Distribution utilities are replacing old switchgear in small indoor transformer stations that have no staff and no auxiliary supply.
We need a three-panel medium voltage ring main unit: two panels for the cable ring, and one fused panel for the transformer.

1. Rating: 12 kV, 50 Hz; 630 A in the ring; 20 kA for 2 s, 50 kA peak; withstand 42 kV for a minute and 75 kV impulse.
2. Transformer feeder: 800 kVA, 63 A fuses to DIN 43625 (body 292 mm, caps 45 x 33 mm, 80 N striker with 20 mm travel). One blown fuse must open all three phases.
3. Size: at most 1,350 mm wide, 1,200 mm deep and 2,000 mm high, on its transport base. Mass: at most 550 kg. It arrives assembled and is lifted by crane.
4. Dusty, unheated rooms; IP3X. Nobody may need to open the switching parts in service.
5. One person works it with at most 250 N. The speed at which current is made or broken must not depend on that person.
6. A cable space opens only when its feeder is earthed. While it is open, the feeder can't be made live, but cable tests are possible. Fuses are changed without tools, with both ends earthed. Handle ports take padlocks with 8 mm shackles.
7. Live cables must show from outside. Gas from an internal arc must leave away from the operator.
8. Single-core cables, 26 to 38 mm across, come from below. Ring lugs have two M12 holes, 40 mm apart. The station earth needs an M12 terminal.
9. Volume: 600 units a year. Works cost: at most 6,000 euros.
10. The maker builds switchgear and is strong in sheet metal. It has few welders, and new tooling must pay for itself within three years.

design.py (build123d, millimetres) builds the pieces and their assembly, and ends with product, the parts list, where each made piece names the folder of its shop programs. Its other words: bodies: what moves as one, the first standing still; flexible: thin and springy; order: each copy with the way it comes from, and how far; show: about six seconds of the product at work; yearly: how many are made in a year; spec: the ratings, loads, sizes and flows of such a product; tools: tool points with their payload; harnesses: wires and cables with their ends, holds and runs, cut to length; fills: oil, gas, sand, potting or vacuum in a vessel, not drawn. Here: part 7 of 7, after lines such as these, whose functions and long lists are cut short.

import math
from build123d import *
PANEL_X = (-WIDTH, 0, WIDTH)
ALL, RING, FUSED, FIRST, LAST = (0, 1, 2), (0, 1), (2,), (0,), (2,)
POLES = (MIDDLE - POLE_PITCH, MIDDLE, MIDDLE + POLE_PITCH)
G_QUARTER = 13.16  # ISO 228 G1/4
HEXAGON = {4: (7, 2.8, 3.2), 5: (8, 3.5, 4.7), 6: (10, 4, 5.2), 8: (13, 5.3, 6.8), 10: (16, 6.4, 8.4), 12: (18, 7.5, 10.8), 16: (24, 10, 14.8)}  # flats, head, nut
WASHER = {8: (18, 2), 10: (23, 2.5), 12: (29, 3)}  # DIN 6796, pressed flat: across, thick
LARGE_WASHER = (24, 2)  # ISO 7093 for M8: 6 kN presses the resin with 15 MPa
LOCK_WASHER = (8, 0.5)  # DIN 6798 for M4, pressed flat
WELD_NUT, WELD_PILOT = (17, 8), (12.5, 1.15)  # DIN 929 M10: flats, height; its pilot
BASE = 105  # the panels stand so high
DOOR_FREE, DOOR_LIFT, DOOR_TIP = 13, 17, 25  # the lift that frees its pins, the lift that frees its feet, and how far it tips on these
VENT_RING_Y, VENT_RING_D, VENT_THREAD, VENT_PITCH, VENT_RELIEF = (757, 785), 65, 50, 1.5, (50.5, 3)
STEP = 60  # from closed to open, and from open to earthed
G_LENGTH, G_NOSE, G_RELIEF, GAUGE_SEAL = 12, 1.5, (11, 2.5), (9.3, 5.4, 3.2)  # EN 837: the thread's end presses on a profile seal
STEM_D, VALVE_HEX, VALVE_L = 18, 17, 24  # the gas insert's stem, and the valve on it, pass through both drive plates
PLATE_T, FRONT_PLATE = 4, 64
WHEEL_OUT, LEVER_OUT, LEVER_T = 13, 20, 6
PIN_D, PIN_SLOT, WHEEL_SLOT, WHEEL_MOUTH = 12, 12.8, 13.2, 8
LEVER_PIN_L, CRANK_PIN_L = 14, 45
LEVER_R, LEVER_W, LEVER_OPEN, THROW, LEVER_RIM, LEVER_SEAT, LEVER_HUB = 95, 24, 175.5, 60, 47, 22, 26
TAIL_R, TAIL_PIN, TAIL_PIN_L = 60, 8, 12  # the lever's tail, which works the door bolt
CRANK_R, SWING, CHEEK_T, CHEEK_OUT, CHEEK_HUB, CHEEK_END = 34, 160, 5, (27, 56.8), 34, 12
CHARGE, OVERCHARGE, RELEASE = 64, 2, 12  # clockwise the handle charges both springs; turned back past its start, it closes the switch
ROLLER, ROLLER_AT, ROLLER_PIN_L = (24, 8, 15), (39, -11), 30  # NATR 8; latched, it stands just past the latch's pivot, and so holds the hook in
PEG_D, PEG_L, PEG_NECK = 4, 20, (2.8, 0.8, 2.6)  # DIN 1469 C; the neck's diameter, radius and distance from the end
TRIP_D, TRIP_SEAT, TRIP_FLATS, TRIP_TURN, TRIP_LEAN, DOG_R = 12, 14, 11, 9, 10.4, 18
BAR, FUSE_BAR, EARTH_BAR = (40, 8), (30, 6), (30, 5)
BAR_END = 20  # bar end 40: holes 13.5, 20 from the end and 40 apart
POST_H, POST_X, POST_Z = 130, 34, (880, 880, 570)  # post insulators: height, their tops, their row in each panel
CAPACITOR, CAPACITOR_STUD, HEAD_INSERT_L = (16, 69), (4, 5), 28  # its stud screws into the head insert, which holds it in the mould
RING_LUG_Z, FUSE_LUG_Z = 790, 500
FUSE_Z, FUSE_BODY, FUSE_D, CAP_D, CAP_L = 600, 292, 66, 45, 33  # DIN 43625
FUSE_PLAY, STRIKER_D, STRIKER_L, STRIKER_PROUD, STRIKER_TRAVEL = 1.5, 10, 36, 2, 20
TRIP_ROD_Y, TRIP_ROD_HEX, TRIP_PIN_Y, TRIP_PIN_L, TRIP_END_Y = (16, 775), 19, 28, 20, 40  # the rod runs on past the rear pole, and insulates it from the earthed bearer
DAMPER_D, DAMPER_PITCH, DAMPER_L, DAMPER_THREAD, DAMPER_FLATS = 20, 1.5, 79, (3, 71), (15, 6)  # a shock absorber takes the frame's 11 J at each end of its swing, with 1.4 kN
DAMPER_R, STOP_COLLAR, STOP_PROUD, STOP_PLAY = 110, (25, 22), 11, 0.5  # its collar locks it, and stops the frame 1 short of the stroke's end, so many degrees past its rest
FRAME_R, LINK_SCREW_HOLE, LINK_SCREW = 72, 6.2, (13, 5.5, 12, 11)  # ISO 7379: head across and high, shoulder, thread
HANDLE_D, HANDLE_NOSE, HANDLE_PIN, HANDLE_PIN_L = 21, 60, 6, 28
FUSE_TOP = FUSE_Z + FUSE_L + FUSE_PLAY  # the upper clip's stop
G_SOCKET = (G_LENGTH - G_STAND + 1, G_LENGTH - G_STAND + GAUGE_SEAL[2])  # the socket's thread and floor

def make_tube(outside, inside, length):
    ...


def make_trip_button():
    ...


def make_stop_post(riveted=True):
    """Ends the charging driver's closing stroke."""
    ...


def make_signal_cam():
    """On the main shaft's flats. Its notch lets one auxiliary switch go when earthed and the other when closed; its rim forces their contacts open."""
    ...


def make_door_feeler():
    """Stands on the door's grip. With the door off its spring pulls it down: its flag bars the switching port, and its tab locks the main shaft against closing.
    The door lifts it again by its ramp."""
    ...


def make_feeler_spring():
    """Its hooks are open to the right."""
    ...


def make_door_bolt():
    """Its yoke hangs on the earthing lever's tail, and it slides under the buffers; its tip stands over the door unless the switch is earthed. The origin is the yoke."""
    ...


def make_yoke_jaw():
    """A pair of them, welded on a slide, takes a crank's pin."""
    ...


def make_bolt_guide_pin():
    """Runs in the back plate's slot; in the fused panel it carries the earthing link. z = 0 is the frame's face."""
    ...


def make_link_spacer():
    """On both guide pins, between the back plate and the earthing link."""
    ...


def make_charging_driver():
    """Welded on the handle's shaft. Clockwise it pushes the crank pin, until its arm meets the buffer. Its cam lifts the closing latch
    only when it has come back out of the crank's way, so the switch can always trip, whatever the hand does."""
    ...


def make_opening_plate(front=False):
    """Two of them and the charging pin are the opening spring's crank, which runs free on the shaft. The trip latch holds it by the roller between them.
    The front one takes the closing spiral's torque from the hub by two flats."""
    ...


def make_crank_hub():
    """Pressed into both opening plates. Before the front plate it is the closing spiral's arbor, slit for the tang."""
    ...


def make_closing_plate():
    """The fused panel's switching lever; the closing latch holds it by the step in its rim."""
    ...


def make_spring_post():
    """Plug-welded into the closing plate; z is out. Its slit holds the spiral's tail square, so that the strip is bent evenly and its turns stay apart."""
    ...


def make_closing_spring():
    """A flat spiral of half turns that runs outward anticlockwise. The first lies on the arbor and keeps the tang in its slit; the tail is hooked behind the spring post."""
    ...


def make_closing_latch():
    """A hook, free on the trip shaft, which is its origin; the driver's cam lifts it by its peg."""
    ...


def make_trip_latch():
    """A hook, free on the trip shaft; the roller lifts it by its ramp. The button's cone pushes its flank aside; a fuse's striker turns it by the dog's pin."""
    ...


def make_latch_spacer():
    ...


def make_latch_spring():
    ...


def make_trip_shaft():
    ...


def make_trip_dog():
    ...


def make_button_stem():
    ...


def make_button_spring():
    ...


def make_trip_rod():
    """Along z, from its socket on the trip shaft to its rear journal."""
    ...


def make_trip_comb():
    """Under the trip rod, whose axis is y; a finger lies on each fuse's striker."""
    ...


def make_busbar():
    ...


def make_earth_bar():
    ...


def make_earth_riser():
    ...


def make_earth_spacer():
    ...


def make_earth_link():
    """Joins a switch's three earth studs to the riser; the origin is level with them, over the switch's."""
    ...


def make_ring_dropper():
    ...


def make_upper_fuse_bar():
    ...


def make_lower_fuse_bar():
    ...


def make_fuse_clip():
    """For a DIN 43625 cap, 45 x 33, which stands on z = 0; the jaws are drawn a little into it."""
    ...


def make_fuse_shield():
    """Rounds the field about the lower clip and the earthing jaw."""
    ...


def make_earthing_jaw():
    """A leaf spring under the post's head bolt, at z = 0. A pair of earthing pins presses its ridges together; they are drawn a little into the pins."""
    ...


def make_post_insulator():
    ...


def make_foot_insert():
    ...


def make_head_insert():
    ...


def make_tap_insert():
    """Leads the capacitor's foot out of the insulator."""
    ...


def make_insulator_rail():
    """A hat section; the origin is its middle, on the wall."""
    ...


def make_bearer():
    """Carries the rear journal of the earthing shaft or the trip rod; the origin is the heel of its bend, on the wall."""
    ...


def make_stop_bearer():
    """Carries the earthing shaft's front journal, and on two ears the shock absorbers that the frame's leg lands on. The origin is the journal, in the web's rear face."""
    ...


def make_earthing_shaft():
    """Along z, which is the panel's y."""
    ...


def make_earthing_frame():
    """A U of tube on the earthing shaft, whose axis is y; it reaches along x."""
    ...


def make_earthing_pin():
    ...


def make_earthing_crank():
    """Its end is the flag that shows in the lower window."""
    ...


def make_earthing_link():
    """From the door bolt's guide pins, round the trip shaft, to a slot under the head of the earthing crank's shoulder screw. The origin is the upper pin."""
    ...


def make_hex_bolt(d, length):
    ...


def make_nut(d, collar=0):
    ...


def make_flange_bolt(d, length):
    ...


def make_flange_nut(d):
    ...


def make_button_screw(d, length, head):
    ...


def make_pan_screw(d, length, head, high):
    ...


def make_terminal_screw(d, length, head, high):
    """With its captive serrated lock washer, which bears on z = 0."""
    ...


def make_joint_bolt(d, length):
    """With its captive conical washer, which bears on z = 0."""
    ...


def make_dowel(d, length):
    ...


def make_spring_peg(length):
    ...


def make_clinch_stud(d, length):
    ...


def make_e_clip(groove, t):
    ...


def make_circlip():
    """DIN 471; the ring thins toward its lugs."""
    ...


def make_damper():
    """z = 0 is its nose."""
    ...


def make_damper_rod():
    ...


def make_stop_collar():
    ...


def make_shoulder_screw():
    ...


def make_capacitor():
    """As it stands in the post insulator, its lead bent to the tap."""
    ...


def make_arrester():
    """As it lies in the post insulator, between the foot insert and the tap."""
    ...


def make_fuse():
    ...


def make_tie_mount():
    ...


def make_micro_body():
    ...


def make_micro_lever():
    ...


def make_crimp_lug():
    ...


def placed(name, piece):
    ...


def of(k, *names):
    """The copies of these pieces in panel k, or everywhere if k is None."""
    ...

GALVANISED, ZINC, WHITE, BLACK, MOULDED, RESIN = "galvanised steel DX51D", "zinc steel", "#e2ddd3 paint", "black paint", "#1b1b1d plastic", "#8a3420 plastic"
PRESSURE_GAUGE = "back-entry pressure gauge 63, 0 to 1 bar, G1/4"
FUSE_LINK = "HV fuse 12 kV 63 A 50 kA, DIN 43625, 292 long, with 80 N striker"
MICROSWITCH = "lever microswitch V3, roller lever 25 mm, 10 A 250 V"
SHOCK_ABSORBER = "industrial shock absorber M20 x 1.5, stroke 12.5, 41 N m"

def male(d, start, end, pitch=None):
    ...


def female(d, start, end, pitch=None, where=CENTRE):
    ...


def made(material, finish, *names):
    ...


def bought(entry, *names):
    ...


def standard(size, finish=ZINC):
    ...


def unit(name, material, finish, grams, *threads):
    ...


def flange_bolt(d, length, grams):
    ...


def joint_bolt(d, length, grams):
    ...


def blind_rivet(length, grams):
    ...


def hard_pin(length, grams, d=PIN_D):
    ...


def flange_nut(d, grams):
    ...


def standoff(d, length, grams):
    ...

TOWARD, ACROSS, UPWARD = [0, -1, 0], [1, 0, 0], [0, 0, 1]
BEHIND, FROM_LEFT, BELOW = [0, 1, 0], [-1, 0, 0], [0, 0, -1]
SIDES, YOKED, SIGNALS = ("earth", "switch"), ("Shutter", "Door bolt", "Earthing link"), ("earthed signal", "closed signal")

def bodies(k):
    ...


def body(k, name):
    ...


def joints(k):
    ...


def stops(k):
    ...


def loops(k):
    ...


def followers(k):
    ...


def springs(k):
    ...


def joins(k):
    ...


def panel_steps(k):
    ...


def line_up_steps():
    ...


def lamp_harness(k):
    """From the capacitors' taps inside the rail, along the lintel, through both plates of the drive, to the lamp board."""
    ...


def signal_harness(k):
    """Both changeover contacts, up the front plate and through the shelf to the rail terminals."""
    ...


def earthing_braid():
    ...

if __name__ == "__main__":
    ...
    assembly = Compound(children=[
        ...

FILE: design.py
        *placed("Guide clip", make_e_clip(6, 0.7)),  # Guide clip
        *placed("Door feeler", make_door_feeler()),  # Door feeler
        *placed("Feeler spring", make_feeler_spring()),  # Feeler spring
        *placed("Door bolt", make_door_bolt()),  # Door bolt
        *placed("Link pin", make_dowel(TAIL_PIN, TAIL_PIN_L)),  # Link pin
        *placed("Yoke jaw", make_yoke_jaw()),  # Yoke jaw
        *placed("Bolt guide pin", make_bolt_guide_pin()),  # Bolt guide pin
        *placed("Charging driver", make_charging_driver()),  # Charging driver
        *placed("Stop post", make_stop_post()),  # Stop post
        *placed("Opening plate", make_opening_plate()),  # Opening plate
        *placed("Front opening plate", make_opening_plate(front=True)),  # Front opening plate
        *placed("Crank hub", make_crank_hub()),  # Crank hub
        *placed("Charging pin", make_dowel(PIN_D, CRANK_PIN_L)),  # Charging pin
        *placed("Closing plate", make_closing_plate()),  # Closing plate
        *placed("Spring post", make_spring_post()),  # Spring post
        *placed("Closing spring", make_closing_spring()),  # Closing spring
        *placed("Spiral circlip", make_circlip()),  # Spiral circlip
        *placed("Closing latch", make_closing_latch()),  # Closing latch
        *placed("Latch spacer", make_latch_spacer()),  # Latch spacer
        *placed("Trip latch", make_trip_latch()),  # Trip latch
        *placed("Roller pin", make_dowel(ROLLER[1], ROLLER_PIN_L)),  # Roller pin
        *placed("Latch roller", make_tube(*ROLLER)),  # Latch roller
        *placed("Latch peg", make_spring_peg(PEG_L)),  # Latch peg
        *placed("Latch spring", make_latch_spring()),  # Latch spring
        *placed("Trip shaft", make_trip_shaft()),  # Trip shaft
        *placed("Trip dog", make_trip_dog()),  # Trip dog
        *placed("Dog pin", make_dowel(PEG_D, LEVER_T + PLATE_T)),  # Dog pin
        *placed("Button stem", make_button_stem()),  # Button stem
        *placed("Button spring", make_button_spring()),  # Button spring
        *placed("Trip button", make_trip_button()),  # Trip button
        *placed("Trip rod", make_trip_rod()),  # Trip rod
        *placed("Trip rod pin", make_dowel(PEG_D, TRIP_PIN_L)),  # Trip rod pin
        *placed("Trip comb", make_trip_comb()),  # Trip comb
        *placed("Busbar", make_busbar()),  # Busbar
        *placed("Busbar bolt", make_joint_bolt(12, 30)),  # Busbar bolt
        *placed("Earth link", make_earth_link()),  # Earth link
        *placed("Earth link bolt", make_joint_bolt(12, 30)),  # Earth link bolt
        *placed("Earth riser", make_earth_riser()),  # Earth riser
        *placed("Riser bolt", make_joint_bolt(10, 25)),  # Riser bolt
        *placed("Riser nut", make_nut(10)),  # Riser nut
        *placed("Earth spacer", make_earth_spacer()),  # Earth spacer
        *placed("Earth bar", make_earth_bar()),  # Earth bar
        *placed("Earth terminal bolt", make_joint_bolt(12, 30)),  # Earth terminal bolt
        *placed("Earth terminal nut", make_nut(12)),  # Earth terminal nut
        *placed("Earth bar bolt", make_joint_bolt(10, 35)),  # Earth bar bolt
        *placed("Earth bar nut", make_nut(10)),  # Earth bar nut
        *placed("Ring dropper", make_ring_dropper()),  # Ring dropper
        *placed("Upper fuse bar", make_upper_fuse_bar()),  # Upper fuse bar
        *placed("Dropper bolt", make_joint_bolt(12, 30)),  # Dropper bolt
        *placed("Insulator rail", make_insulator_rail()),  # Insulator rail
        *placed("Rail stud", make_clinch_stud(6, 12)),  # Rail stud
        *placed("Rail nut", make_flange_nut(6)),  # Rail nut
        *placed("Post insulator", make_post_insulator()),  # Post insulator
        *placed("Foot insert", make_foot_insert()),  # Foot insert
        *placed("Head insert", make_head_insert()),  # Head insert
        *placed("Coupling capacitor", make_capacitor()),  # Coupling capacitor
        *placed("Tap arrester", make_arrester()),  # Tap arrester
        *placed("Tap insert", make_tap_insert()),  # Tap insert
        *placed("Post foot bolt", make_hex_bolt(10, 20)),  # Post foot bolt
        *placed("Post head bolt", make_joint_bolt(10, 25)),  # Post head bolt
        *placed("Lower fuse bar", make_lower_fuse_bar()),  # Lower fuse bar
        *placed("Fuse clip", make_fuse_clip()),  # Fuse clip
        *placed("Fuse clip screw", make_button_screw(5, 6, 9.5)),  # Fuse clip screw
        *placed("Earthing jaw", make_earthing_jaw()),  # Earthing jaw
        *placed("Fuse shield", make_fuse_shield()),  # Fuse shield
        *placed("Shield screw", make_button_screw(5, 10, 9.5)),  # Shield screw
        *placed("Fuse", make_fuse()),  # Fuse
        *placed("Fuse striker", make_dowel(STRIKER_D, STRIKER_L)),  # Fuse striker
        *placed("Bearer", make_bearer()),  # Bearer
        *placed("Bearer stud", make_clinch_stud(6, 12)),  # Bearer stud
        *placed("Bearer nut", make_flange_nut(6)),  # Bearer nut
        *placed("Stop bearer", make_stop_bearer()),  # Stop bearer
        *placed("Stop stud", make_clinch_stud(6, 15)),  # Stop stud
        *placed("Stop nut", make_flange_nut(6)),  # Stop nut
        *placed("Shock absorber", make_damper()),  # Shock absorber
        *placed("Absorber rod", make_damper_rod()),  # Absorber rod
        *placed("Stop collar", make_stop_collar()),  # Stop collar
        *placed("Earthing shaft", make_earthing_shaft()),  # Earthing shaft
        *placed("Earthing frame", make_earthing_frame()),  # Earthing frame
        *placed("Earthing pin", make_earthing_pin()),  # Earthing pin
        *placed("Earthing crank", make_earthing_crank()),  # Earthing crank
        *placed("Crank bolt", make_flange_bolt(8, 16)),  # Crank bolt
        *placed("Earthing link", make_earthing_link()),  # Earthing link
        *placed("Link screw", make_shoulder_screw()),  # Link screw
        *placed("Link nut", make_flange_nut(6)),  # Link nut
        *placed("Link spacer", make_link_spacer()),  # Link spacer
        *placed("Link clip", make_e_clip(6, 0.7)),  # Link clip
        *placed("Signal cam", make_signal_cam()),  # Signal cam
        *placed("Auxiliary switch", make_micro_body()),  # Auxiliary switch
        *placed("Auxiliary lever", make_micro_lever()),  # Auxiliary lever
        *placed("Auxiliary screw", make_pan_screw(3, 16, 5.6, 2.4)),  # Auxiliary screw
        *placed("Tap screw", make_terminal_screw(4, 8, 8, 3.1)),  # Tap screw
        *placed("Lamp earth screw", make_terminal_screw(4, 8, 8, 3.1)),  # Lamp earth screw
        *placed("Tie mount", make_tie_mount()),  # Tie mount
        *placed("Braid lug", make_crimp_lug()),  # Braid lug
        *placed("Braid bolt", make_hex_bolt(8, 20)),  # Braid bolt
        *placed("Braid nut", make_flange_nut(8)),  # Braid nut
    ])

product = {
    "name": "Medium voltage ring main unit",
    "yearly": 600,
    "pieces": {
        **made("pine", "pine", "Runner", "Front board", "Deck board", "Anchor board"),
        **made(GALVANISED, ZINC, "Left wall", "Right wall", "Floor", "Rear wall", "Relief flap", "Switch bracket", "Lintel", "Deck rail", "Roof", "Cable support",
            "Terminal wall", "Left end sheet", "Right end sheet", "Window frame", "Insulator rail", "Bearer", "Door feeler"),
        **made("steel DC01", WHITE, "Upper cover", "Ring door", "Fuse door", "Door foot"),
        **made("steel DC01", BLACK, "Sill", "Door grip"),
        **made("mild steel S235", ZINC, "Lifting beam", "Back plate", "Trip dog", "Yoke jaw", "Shutter", "Shutter crank", "Door bolt", "Earthing shaft",
            "Pillar", "Stop post", "Guide post", "Link spacer"),
        **made("mild steel S235", WHITE, "Window strip", "Earthing crank"),
        **made("cold-heading steel C10C", ZINC, "Door pin"),
        **made("mild steel S235", BLACK, "Ring front plate", "Fuse front plate"),
        **made("structural steel S355", ZINC, "Operating shaft", "Crank cheek", "Opening plate", "Front opening plate", "Charging driver", "Buffer post", "Spring post",
            "Handle stem", "Handle hub", "Handle bar", "Stop bearer", "Earthing frame", "Earthing link"),
        **made("stainless steel 420", "ground steel", "Main shaft"),
        **made("case-hardening steel 16MnCr5", "blackened steel", "Index wheel", "Throw lever", "Closing latch", "Trip latch"),
        **made("case-hardening steel 16MnCr5", ZINC, "Closing plate"),
        **made("free-cutting steel 11SMnPb30", ZINC, "Rotor sleeve", "Wheel spacer", "Spring rod", "Opening rod", "Trunnion", "Opening trunnion", "Bolt guide pin",
            "Latch spacer", "Trip shaft", "Button stem"),
        **made("spring steel", "blackened steel", "Contact spring", "Toggle spring", "Earthing spring", "Opening spring", "Closing spring", "Latch spring", "Button spring",
            "Feeler spring"),
        **made("copper ETP", "copper", "Upper terminal", "Terminal stud", "Earth stud", "Cable contact", "Earth contact", "Blade", "Busbar", "Earth link", "Earth riser",
            "Earth spacer", "Earth bar", "Ring dropper", "Upper fuse bar", "Lower fuse bar", "Earthing pin"),
        **made("brass C360", "brass", "Face insert", "Foot insert", "Head insert", "Gas insert", "Tap insert", "Shaft gland", "Vent ring", "Rear bearing"),
        **made("phosphor bronze", "bronze", "Rear bush", "Main bush", "Front bush", "Crank hub", "Lever hub", "Fuse clip", "Earthing jaw"),
        **made("aluminium 6101-T6", "aluminium", "Fuse shield"),
        **made("cast epoxy", RESIN, "Lower housing", "Upper housing", "Rotor", "Post insulator"),
        **made("pultruded GRP", "#b9b98a plastic", "Trip rod"),
        **made("GPO-3 laminate", "#a52a22 plastic", "Trip comb"),
        **made("rubber EPDM", "black rubber", "Housing seal"),
        **made("foam", "black rubber", "Door gasket"),
        **made("PC-ABS V0", MOULDED, "Ring fascia", "Fuse fascia", "Gauge bezel", "Position indicator", "Lamp case"),
        **made("PC-ABS V0", "#b8322c plastic", "Trip button"),
        **made("PA6", MOULDED, "Flap pivot"),
        **made("PC", MOULDED, "Padlock eye"),
        **made("acetal (POM)", "white plastic", "Signal cam"),
        **made("PC", "clear", "Gauge pane", "Switch flap"),
        **made("PC", "#16161a clear", "Window"),
        **made("PC", "#b9a816 clear", "Earth flap"),
        **made("PC", "#b9a816 plastic", "Earth port plate"),
        **made("PC", "#8b8b8d plastic", "Switch port plate"),
        **made("FR4", "#1f6b35 plastic", "Lamp board"),
        **bought(unit("nail 2.5 x 50, flat head 5.8, steel", "steel", ZINC, 2), "Nail"),
        **bought(unit("coach screw 8 x 20, DIN 571, zinc plated", "steel", ZINC, 12, male(8, 0, -20, -3.6)), "Coach screw"),
        **bought(standard("CLINCH M6"), "Wall nut", "End sheet nut"),
        **bought(standard("CLINCH M5"), "Cover nut"),
        **bought(standard("STUD M6x12"), "Floor stud", "Deck stud", "Support stud", "Rail stud", "Bearer stud"),
        **bought(standard("STUD M6x15"), "Stop stud"),
        **bought(blind_rivet(10, 2.3), "Rear rivet", "Bracket rivet", "Lintel rivet", "Terminal wall rivet", "Grip rivet"),
        **bought(blind_rivet(8, 2.1), "Relief rivet", "DIN rail rivet", "Handle clip rivet"),
        **bought(unit("nylon snap rivet 4.8 for a grip of 3, dome head", "PA6", "white plastic", 0.3), "Shear rivet"),
        **bought(flange_nut(6, 3.8), "Floor nut", "Deck nut", "Support nut", "Rail nut", "Bearer nut", "Stop nut", "Tie nut", "Link nut"),
        **bought(flange_nut(8, 8), "Braid nut"),
        **bought(unit("hexagon nut M8 with captive turning plain washer 24, class 8, zinc plated", "steel, class 8", ZINC, 11.5,
                      female(8, LARGE_WASHER[1], LARGE_WASHER[1] + HEXAGON[8][2])), "Housing nut", "Heel nut"),
        **bought(flange_bolt(6, 16, 8.2), "Tie bolt", "Cleat bolt"),
        **bought(flange_bolt(8, 16, 16.5), "Crank bolt"),
        **bought(joint_bolt(8, 30, 19), "Heel bolt"),
        **bought(unit("hexagon bolt M8 x 45 with captive conical spring washer and plain washer 24, class 8.8, zinc plated", "steel, class 8.8", ZINC, 30,
                      male(8, 0, WASHER[8][1] + LARGE_WASHER[1] - 45)), "Housing bolt"),
        **bought(standard("ISO4017 M8x16"), "Pillar bolt"),
        **bought(standard("ISO4017 M10x20"), "Face bolt", "Post foot bolt"),
        **bought(joint_bolt(8, 20, 16), "Contact screw"),
        **bought(standard("ISO4017 M8x20"), "Braid bolt"),
        **bought(joint_bolt(10, 25, 32), "Post head bolt", "Lug bolt", "Riser bolt"),
        **bought(joint_bolt(10, 35, 37), "Earth bar bolt"),
        **bought(joint_bolt(12, 30, 54), "Busbar bolt", "Dropper bolt", "Earth link bolt", "Earth terminal bolt"),
        **bought(unit("hexagon weld nut M10, DIN 929", "mild steel", ZINC, 11, female(10, -WELD_PILOT[1], WELD_NUT[1])), "Lug nut"),
        **bought(standard("ISO4032 M10"), "Riser nut", "Earth bar nut"),
        **bought(standard("ISO4032 M12"), "Earth terminal nut"),
        **bought(standard("ISO7045 M4x5"), "Window screw"),
        **bought(unit("pan head screw M4 x 8 with captive serrated lock washer, zinc plated", "steel", ZINC, 1.8, male(4, 0, LOCK_WASHER[1] - 8)), "Tap screw", "Lamp earth screw"),
        **bought(standard("ISO7045 M3x16"), "Auxiliary screw"),
        **bought(standard("ISO7040 M6"), "Blade nut"),
        **bought(standard("ISO7040 M16"), "Rod nut"),
        **bought(unit("shoulder screw 8 x 12, M6, ISO 7379, 12.9", "alloy steel 12.9", "blackened steel", 11.9, male(6, -2.6, -LINK_SCREW[3])), "Link screw"),
        **bought(standard("ISO4762 M6x40"), "Blade screw"),
        **bought(standard("ISO7380 M6x10"), "Sill screw", "Roof screw", "End screw"),
        **bought(standard("ISO7380 M6x12"), "Plate screw"),
        **bought(standard("ISO7380 M5x6"), "Fuse clip screw"),
        **bought(standard("ISO7380 M5x12"), "Cover screw"),
        **bought(standard("ISO7380 M5x10"), "Shield screw"),
        **bought(standard("ISO7045 M5x10"), "Fascia screw"),
        **bought(standard("ISO7045 M4x16", "blackened steel"), "Lamp case screw"),
        **bought(standard("TAPPING 2.9x9.5", "blackened steel"), "Bezel screw"),
        **bought(standard("TAPPING 2.9x6.5"), "Board screw"),
        **bought(standoff(5, 30, 13), "Fascia standoff"),
        **bought(standoff(4, 35, 12), "Lamp standoff"),
        **bought(hard_pin(LEVER_PIN_L, 12.2), "Lever pin"),
        **bought(hard_pin(CRANK_PIN_L, 39.7), "Crank pin", "Charging pin"),
        **bought(standard("ISO2338 6x10"), "Shutter pin"),
        **bought(hard_pin(HANDLE_PIN_L, 6.2, HANDLE_PIN), "Handle pin"),
        **bought(standard("ISO2338 8x12"), "Link pin"),
        **bought(standard("ISO2338 8x30"), "Roller pin"),
        **bought(standard("ISO2338 4x10"), "Dog pin"),
        **bought(standard("ISO2338 4x20"), "Trip rod pin"),
        **bought(unit("grooved pin with neck 4 x 20, DIN 1469 C", "steel", ZINC, 1.9), "Latch peg"),
        **bought(unit("needle support roller NATR 8, 8 x 24 x 15", "bearing steel 100Cr6", "ground steel", 41), "Latch roller"),
        **bought(unit("rubber-metal bush 16 x 40 x 25, 70 Shore A, steel sleeves", "rubber NR", "black rubber", 85), "Buffer"),
        **bought(standard("ORING 50x2", "black rubber"), "Vent seal"),
        **bought(standard("DIN6799 6"), "Guide clip", "Link clip"),
        **bought(unit("shaft circlip DIN 471 50 x 2, groove 47 x 2.15", "spring steel", "blackened steel", 9.8), "Spiral circlip"),
        **bought(unit(SHOCK_ABSORBER, "steel", "blackened steel", 133, male(DAMPER_D, -DAMPER_THREAD[0], -DAMPER_THREAD[1], DAMPER_PITCH)), "Shock absorber"),
        **bought(unit(SHOCK_ABSORBER, "hardened steel", "chrome", 16.4), "Absorber rod"),
        **bought(unit("stop collar M20 x 1.5 for a shock absorber, 25 x 22", "hardened steel", "blackened steel", 34, female(DAMPER_D, STOP_PROUD - STOP_COLLAR[1], STOP_PROUD, DAMPER_PITCH)), "Stop collar"),
        **bought(unit("O-ring 25 x 3, EPDM 70, for SF6", "rubber EPDM", "black rubber", 0.7), "Shaft seal"),
        **bought(unit("slotted spring pin ISO 8752 4 x 30, heavy duty, 11.24 kN", "spring steel", "blackened steel", 1.8), "Rotor pin"),
        **bought(unit("ferrite ring magnet 60 x 32 x 8, magnetised along", "hard ferrite", "#3a3a3c plastic", 79), "Arc magnet"),
        **bought(unit("neodymium disc magnet 15 x 8, N35SH for 150 C, nickel plated", "neodymium", "nickel", 10.6), "Horn magnet"),
        **bought(unit("bursting disc 2.5 bar in a screw plug M50 x 1.5", "brass", "brass", 220, male(VENT_THREAD, 0, -12, VENT_PITCH)), "Bursting disc"),
        **bought(unit("molecular sieve cartridge 36 x 14", "zeolite", "#cfc6ae plastic", 14), "Desiccant"),
        **bought(unit("self-closing SF6 gauge and fill valve G1/4, male and female", "brass", "brass", 42, male(G_QUARTER, -G_RELIEF[1], G_NOSE - G_LENGTH),
                      female(G_QUARTER, VALVE_L, VALVE_L - G_SOCKET[0])), "Fill valve"),
        **bought(unit("copper profile sealing washer for a G1/4 gauge, 9.3 x 5.4 x 3.2, EN 837", "copper", "copper", 1.3), "Gauge seal"),
        **bought(unit(PRESSURE_GAUGE, "stainless steel 304", "chrome", 108, male(G_QUARTER, 0, -G_LENGTH)), "Gauge case"),
        **bought(unit(PRESSURE_GAUGE, "aluminium", "white paint", 3), "Gauge dial"),
        **bought(unit(PRESSURE_GAUGE, "aluminium", BLACK, 0.2), "Gauge pointer"),
        **bought(unit(FUSE_LINK, "porcelain", "#6b3420 plastic", 1900), "Fuse"),
        **bought(unit(FUSE_LINK, "brass", "brass", 20), "Fuse striker"),
        **bought(unit(MICROSWITCH, "pbt", "black plastic", 6.1), "Auxiliary switch"),
        **bought(unit(MICROSWITCH, "stainless steel 304", "stainless steel", 0.84), "Auxiliary lever"),
        **bought(unit("bare ring terminal 35 mm2, M8", "copper, tinned", "tin", 11.1), "Braid lug"),
        **bought(unit("membrane cable grommet for a 50 mm hole, 2 mm panel", "rubber EPDM", "black rubber", 14), "Cable grommet"),
        **bought(unit("open EPDM grommet, 25 mm hole, 2 mm panel", "rubber EPDM", "black rubber", 3), "Shelf grommet"),
        **bought(unit("open EPDM grommet, 25 mm hole, 4 mm panel", "rubber EPDM", "black rubber", 4), "Plate grommet"),
        **bought(unit("cable cleat for single cores of 26 to 38 mm", "PA6-GF30", MOULDED, 65), "Cable cleat"),
        **bought({**unit("spring tool clip for an 18 mm bar", "spring steel", ZINC, 8), "flexible": True}, "Handle clip"),
        **bought(unit("self-adhesive cable tie mount 19 x 19", "PA6", "white plastic", 0.8), "Tie mount"),
        **bought(unit("DIN rail 35 x 7.5, slotted, 250 long", "steel", ZINC, 82), "DIN rail"),
        **bought(unit("feed-through terminal for DIN rail, 4 mm2, 32 A, 800 V", "PA6-GF30 V0", "#8d9093 plastic", 8.7), "Rail terminal"),
        **bought(unit("end stop for DIN rail, 9.5 wide", "PA6-GF30 V0", "#8d9093 plastic", 8), "End stop"),
        **bought(unit("ceramic coupling capacitor rod 20 pF 12 kV, 16 x 69, with M4 stud and tinned copper lead", "ceramic", "#2f5fa8 plastic", 70,
                      male(CAPACITOR_STUD[0], POST_H - HEAD_INSERT_L, POST_H - HEAD_INSERT_L + CAPACITOR_STUD[1])), "Coupling capacitor"),
        **bought(unit("gas discharge arrester 90 V 10 kA, 8 x 6, with axial tinned copper leads", "ceramic", "white plastic", 1.5), "Tap arrester"),
    },
    "bodies": {"frame": of(None, "Runner"), **{name: copies for k in ALL for name, copies in bodies(k).items()}},
    **{table.__name__: [entry for k in ALL for entry in table(k)] for table in (joins, joints, stops, loops, followers, springs)},
    "order": [step for k in ALL for step in panel_steps(k)] + line_up_steps(),
    "show": [
        {"move": {"fused door.slide": DOOR_FREE}, "seconds": 0.3},
        {"move": {"fused door.turn": DOOR_TIP}, "seconds": 0.8},
        {"move": {"fused door.turn": 0}, "seconds": 0.7},
        {"move": {"fused door.slide": 0} | {body(k, f"{name} flap"): 90 for k in ALL for name in SIDES}, "seconds": 0.6},
        {"move": {body(k, "earth"): -SWING for k in ALL}, "seconds": 1.6, "steady": True},
        {"move": {body(k, "switch"): -SWING for k in RING} | dict.fromkeys(("fused switch", "fused switch crank"), -CHARGE - OVERCHARGE), "seconds": 1.6, "steady": True},
        {"move": {"fused switch": RELEASE, "fused switch crank": -CHARGE}, "seconds": 0.5},  # the crank stays on its latch while the handle comes back
        {"move": {"fused switch lever": -THROW}, "seconds": 0.6, "steady": True},
        {"move": {"fused striker 1": STRIKER_TRAVEL}, "seconds": 0.3},  # a fuse blows, and the opening spring breaks all three phases
        {"move": {"fused switch crank": 0, "fused switch lever": 0}, "seconds": 0.6, "steady": True},
    ],

    # Supply: 12 kV, 630 A, by the network's own cables to the ring droppers; 63 A through the fuses to the transformer's cables.
    # The station's earth goes to the M12 terminal at the earth bar's left end.
    # All drives are worked by hand. The live-cable lamps take 40 uA a phase from the post insulators' capacitors.
    # Their wires are the "lamps" harnesses. The "signals" harnesses bring each panel's earthed and closed contacts, free of voltage, to its six rail
    # terminals, for the station's own 24 to 230 V, 1 A. The braid earths the lower earthing switch past its bearings.
    "harnesses": [harness(k) for k in ALL for harness in (lamp_harness, signal_harness)] + [earthing_braid()],
    "fills": [{"in": housing, "of": "SF6 gas", "litres": 25} for housing in of(None, "Lower housing")],
    "spec": {
        "grams": 428000,  # an estimate, with gas, fuses and skid
        "volts": 12000, "amps": 630, "hz": 50, "ka": 20, "bil_kv": 75, "watts_lost": 350, "cooling": "AN", "ip": "IP3X",
        "mates": [["Fuse clip-1", "HV clips 292", [PANEL_X[-1], POLES[0], BASE + (FUSE_Z + FUSE_TOP) / 2], UPWARD], ["Fuse-1", "HV fuse 292"], ["DIN rail-1", "DIN rail"],
                  ["Ring dropper-1", "bar end 40", [PANEL_X[0] + POST_X - BAR[1], POLES[0], BASE + RING_LUG_Z + BAR_END], FROM_LEFT]],
        "swap": {"pull": TOWARD, "grip": "Fuse-1", "release": "fused door", "live": False, "tools": False},
        "loads": [{"in": "Lower housing-1", "bar": 0.4}, {"joint": "left ring earth", "newton_metres": 110}],  # 250 N on the handle, IEC 62271-1
        "work": [{"drive": "left ring earth", "by": "arm", "out": "left ring rotor", "travel": STEP},
                 {"drive": "fused striker 1", "by": "spring", "out": "fused trip latch", "travel": TRIP_TURN / 2, "rated": 80},
                 {"drive": "fused button", "by": "finger", "out": "fused trip latch", "travel": TRIP_TURN / 2}],
    },
}
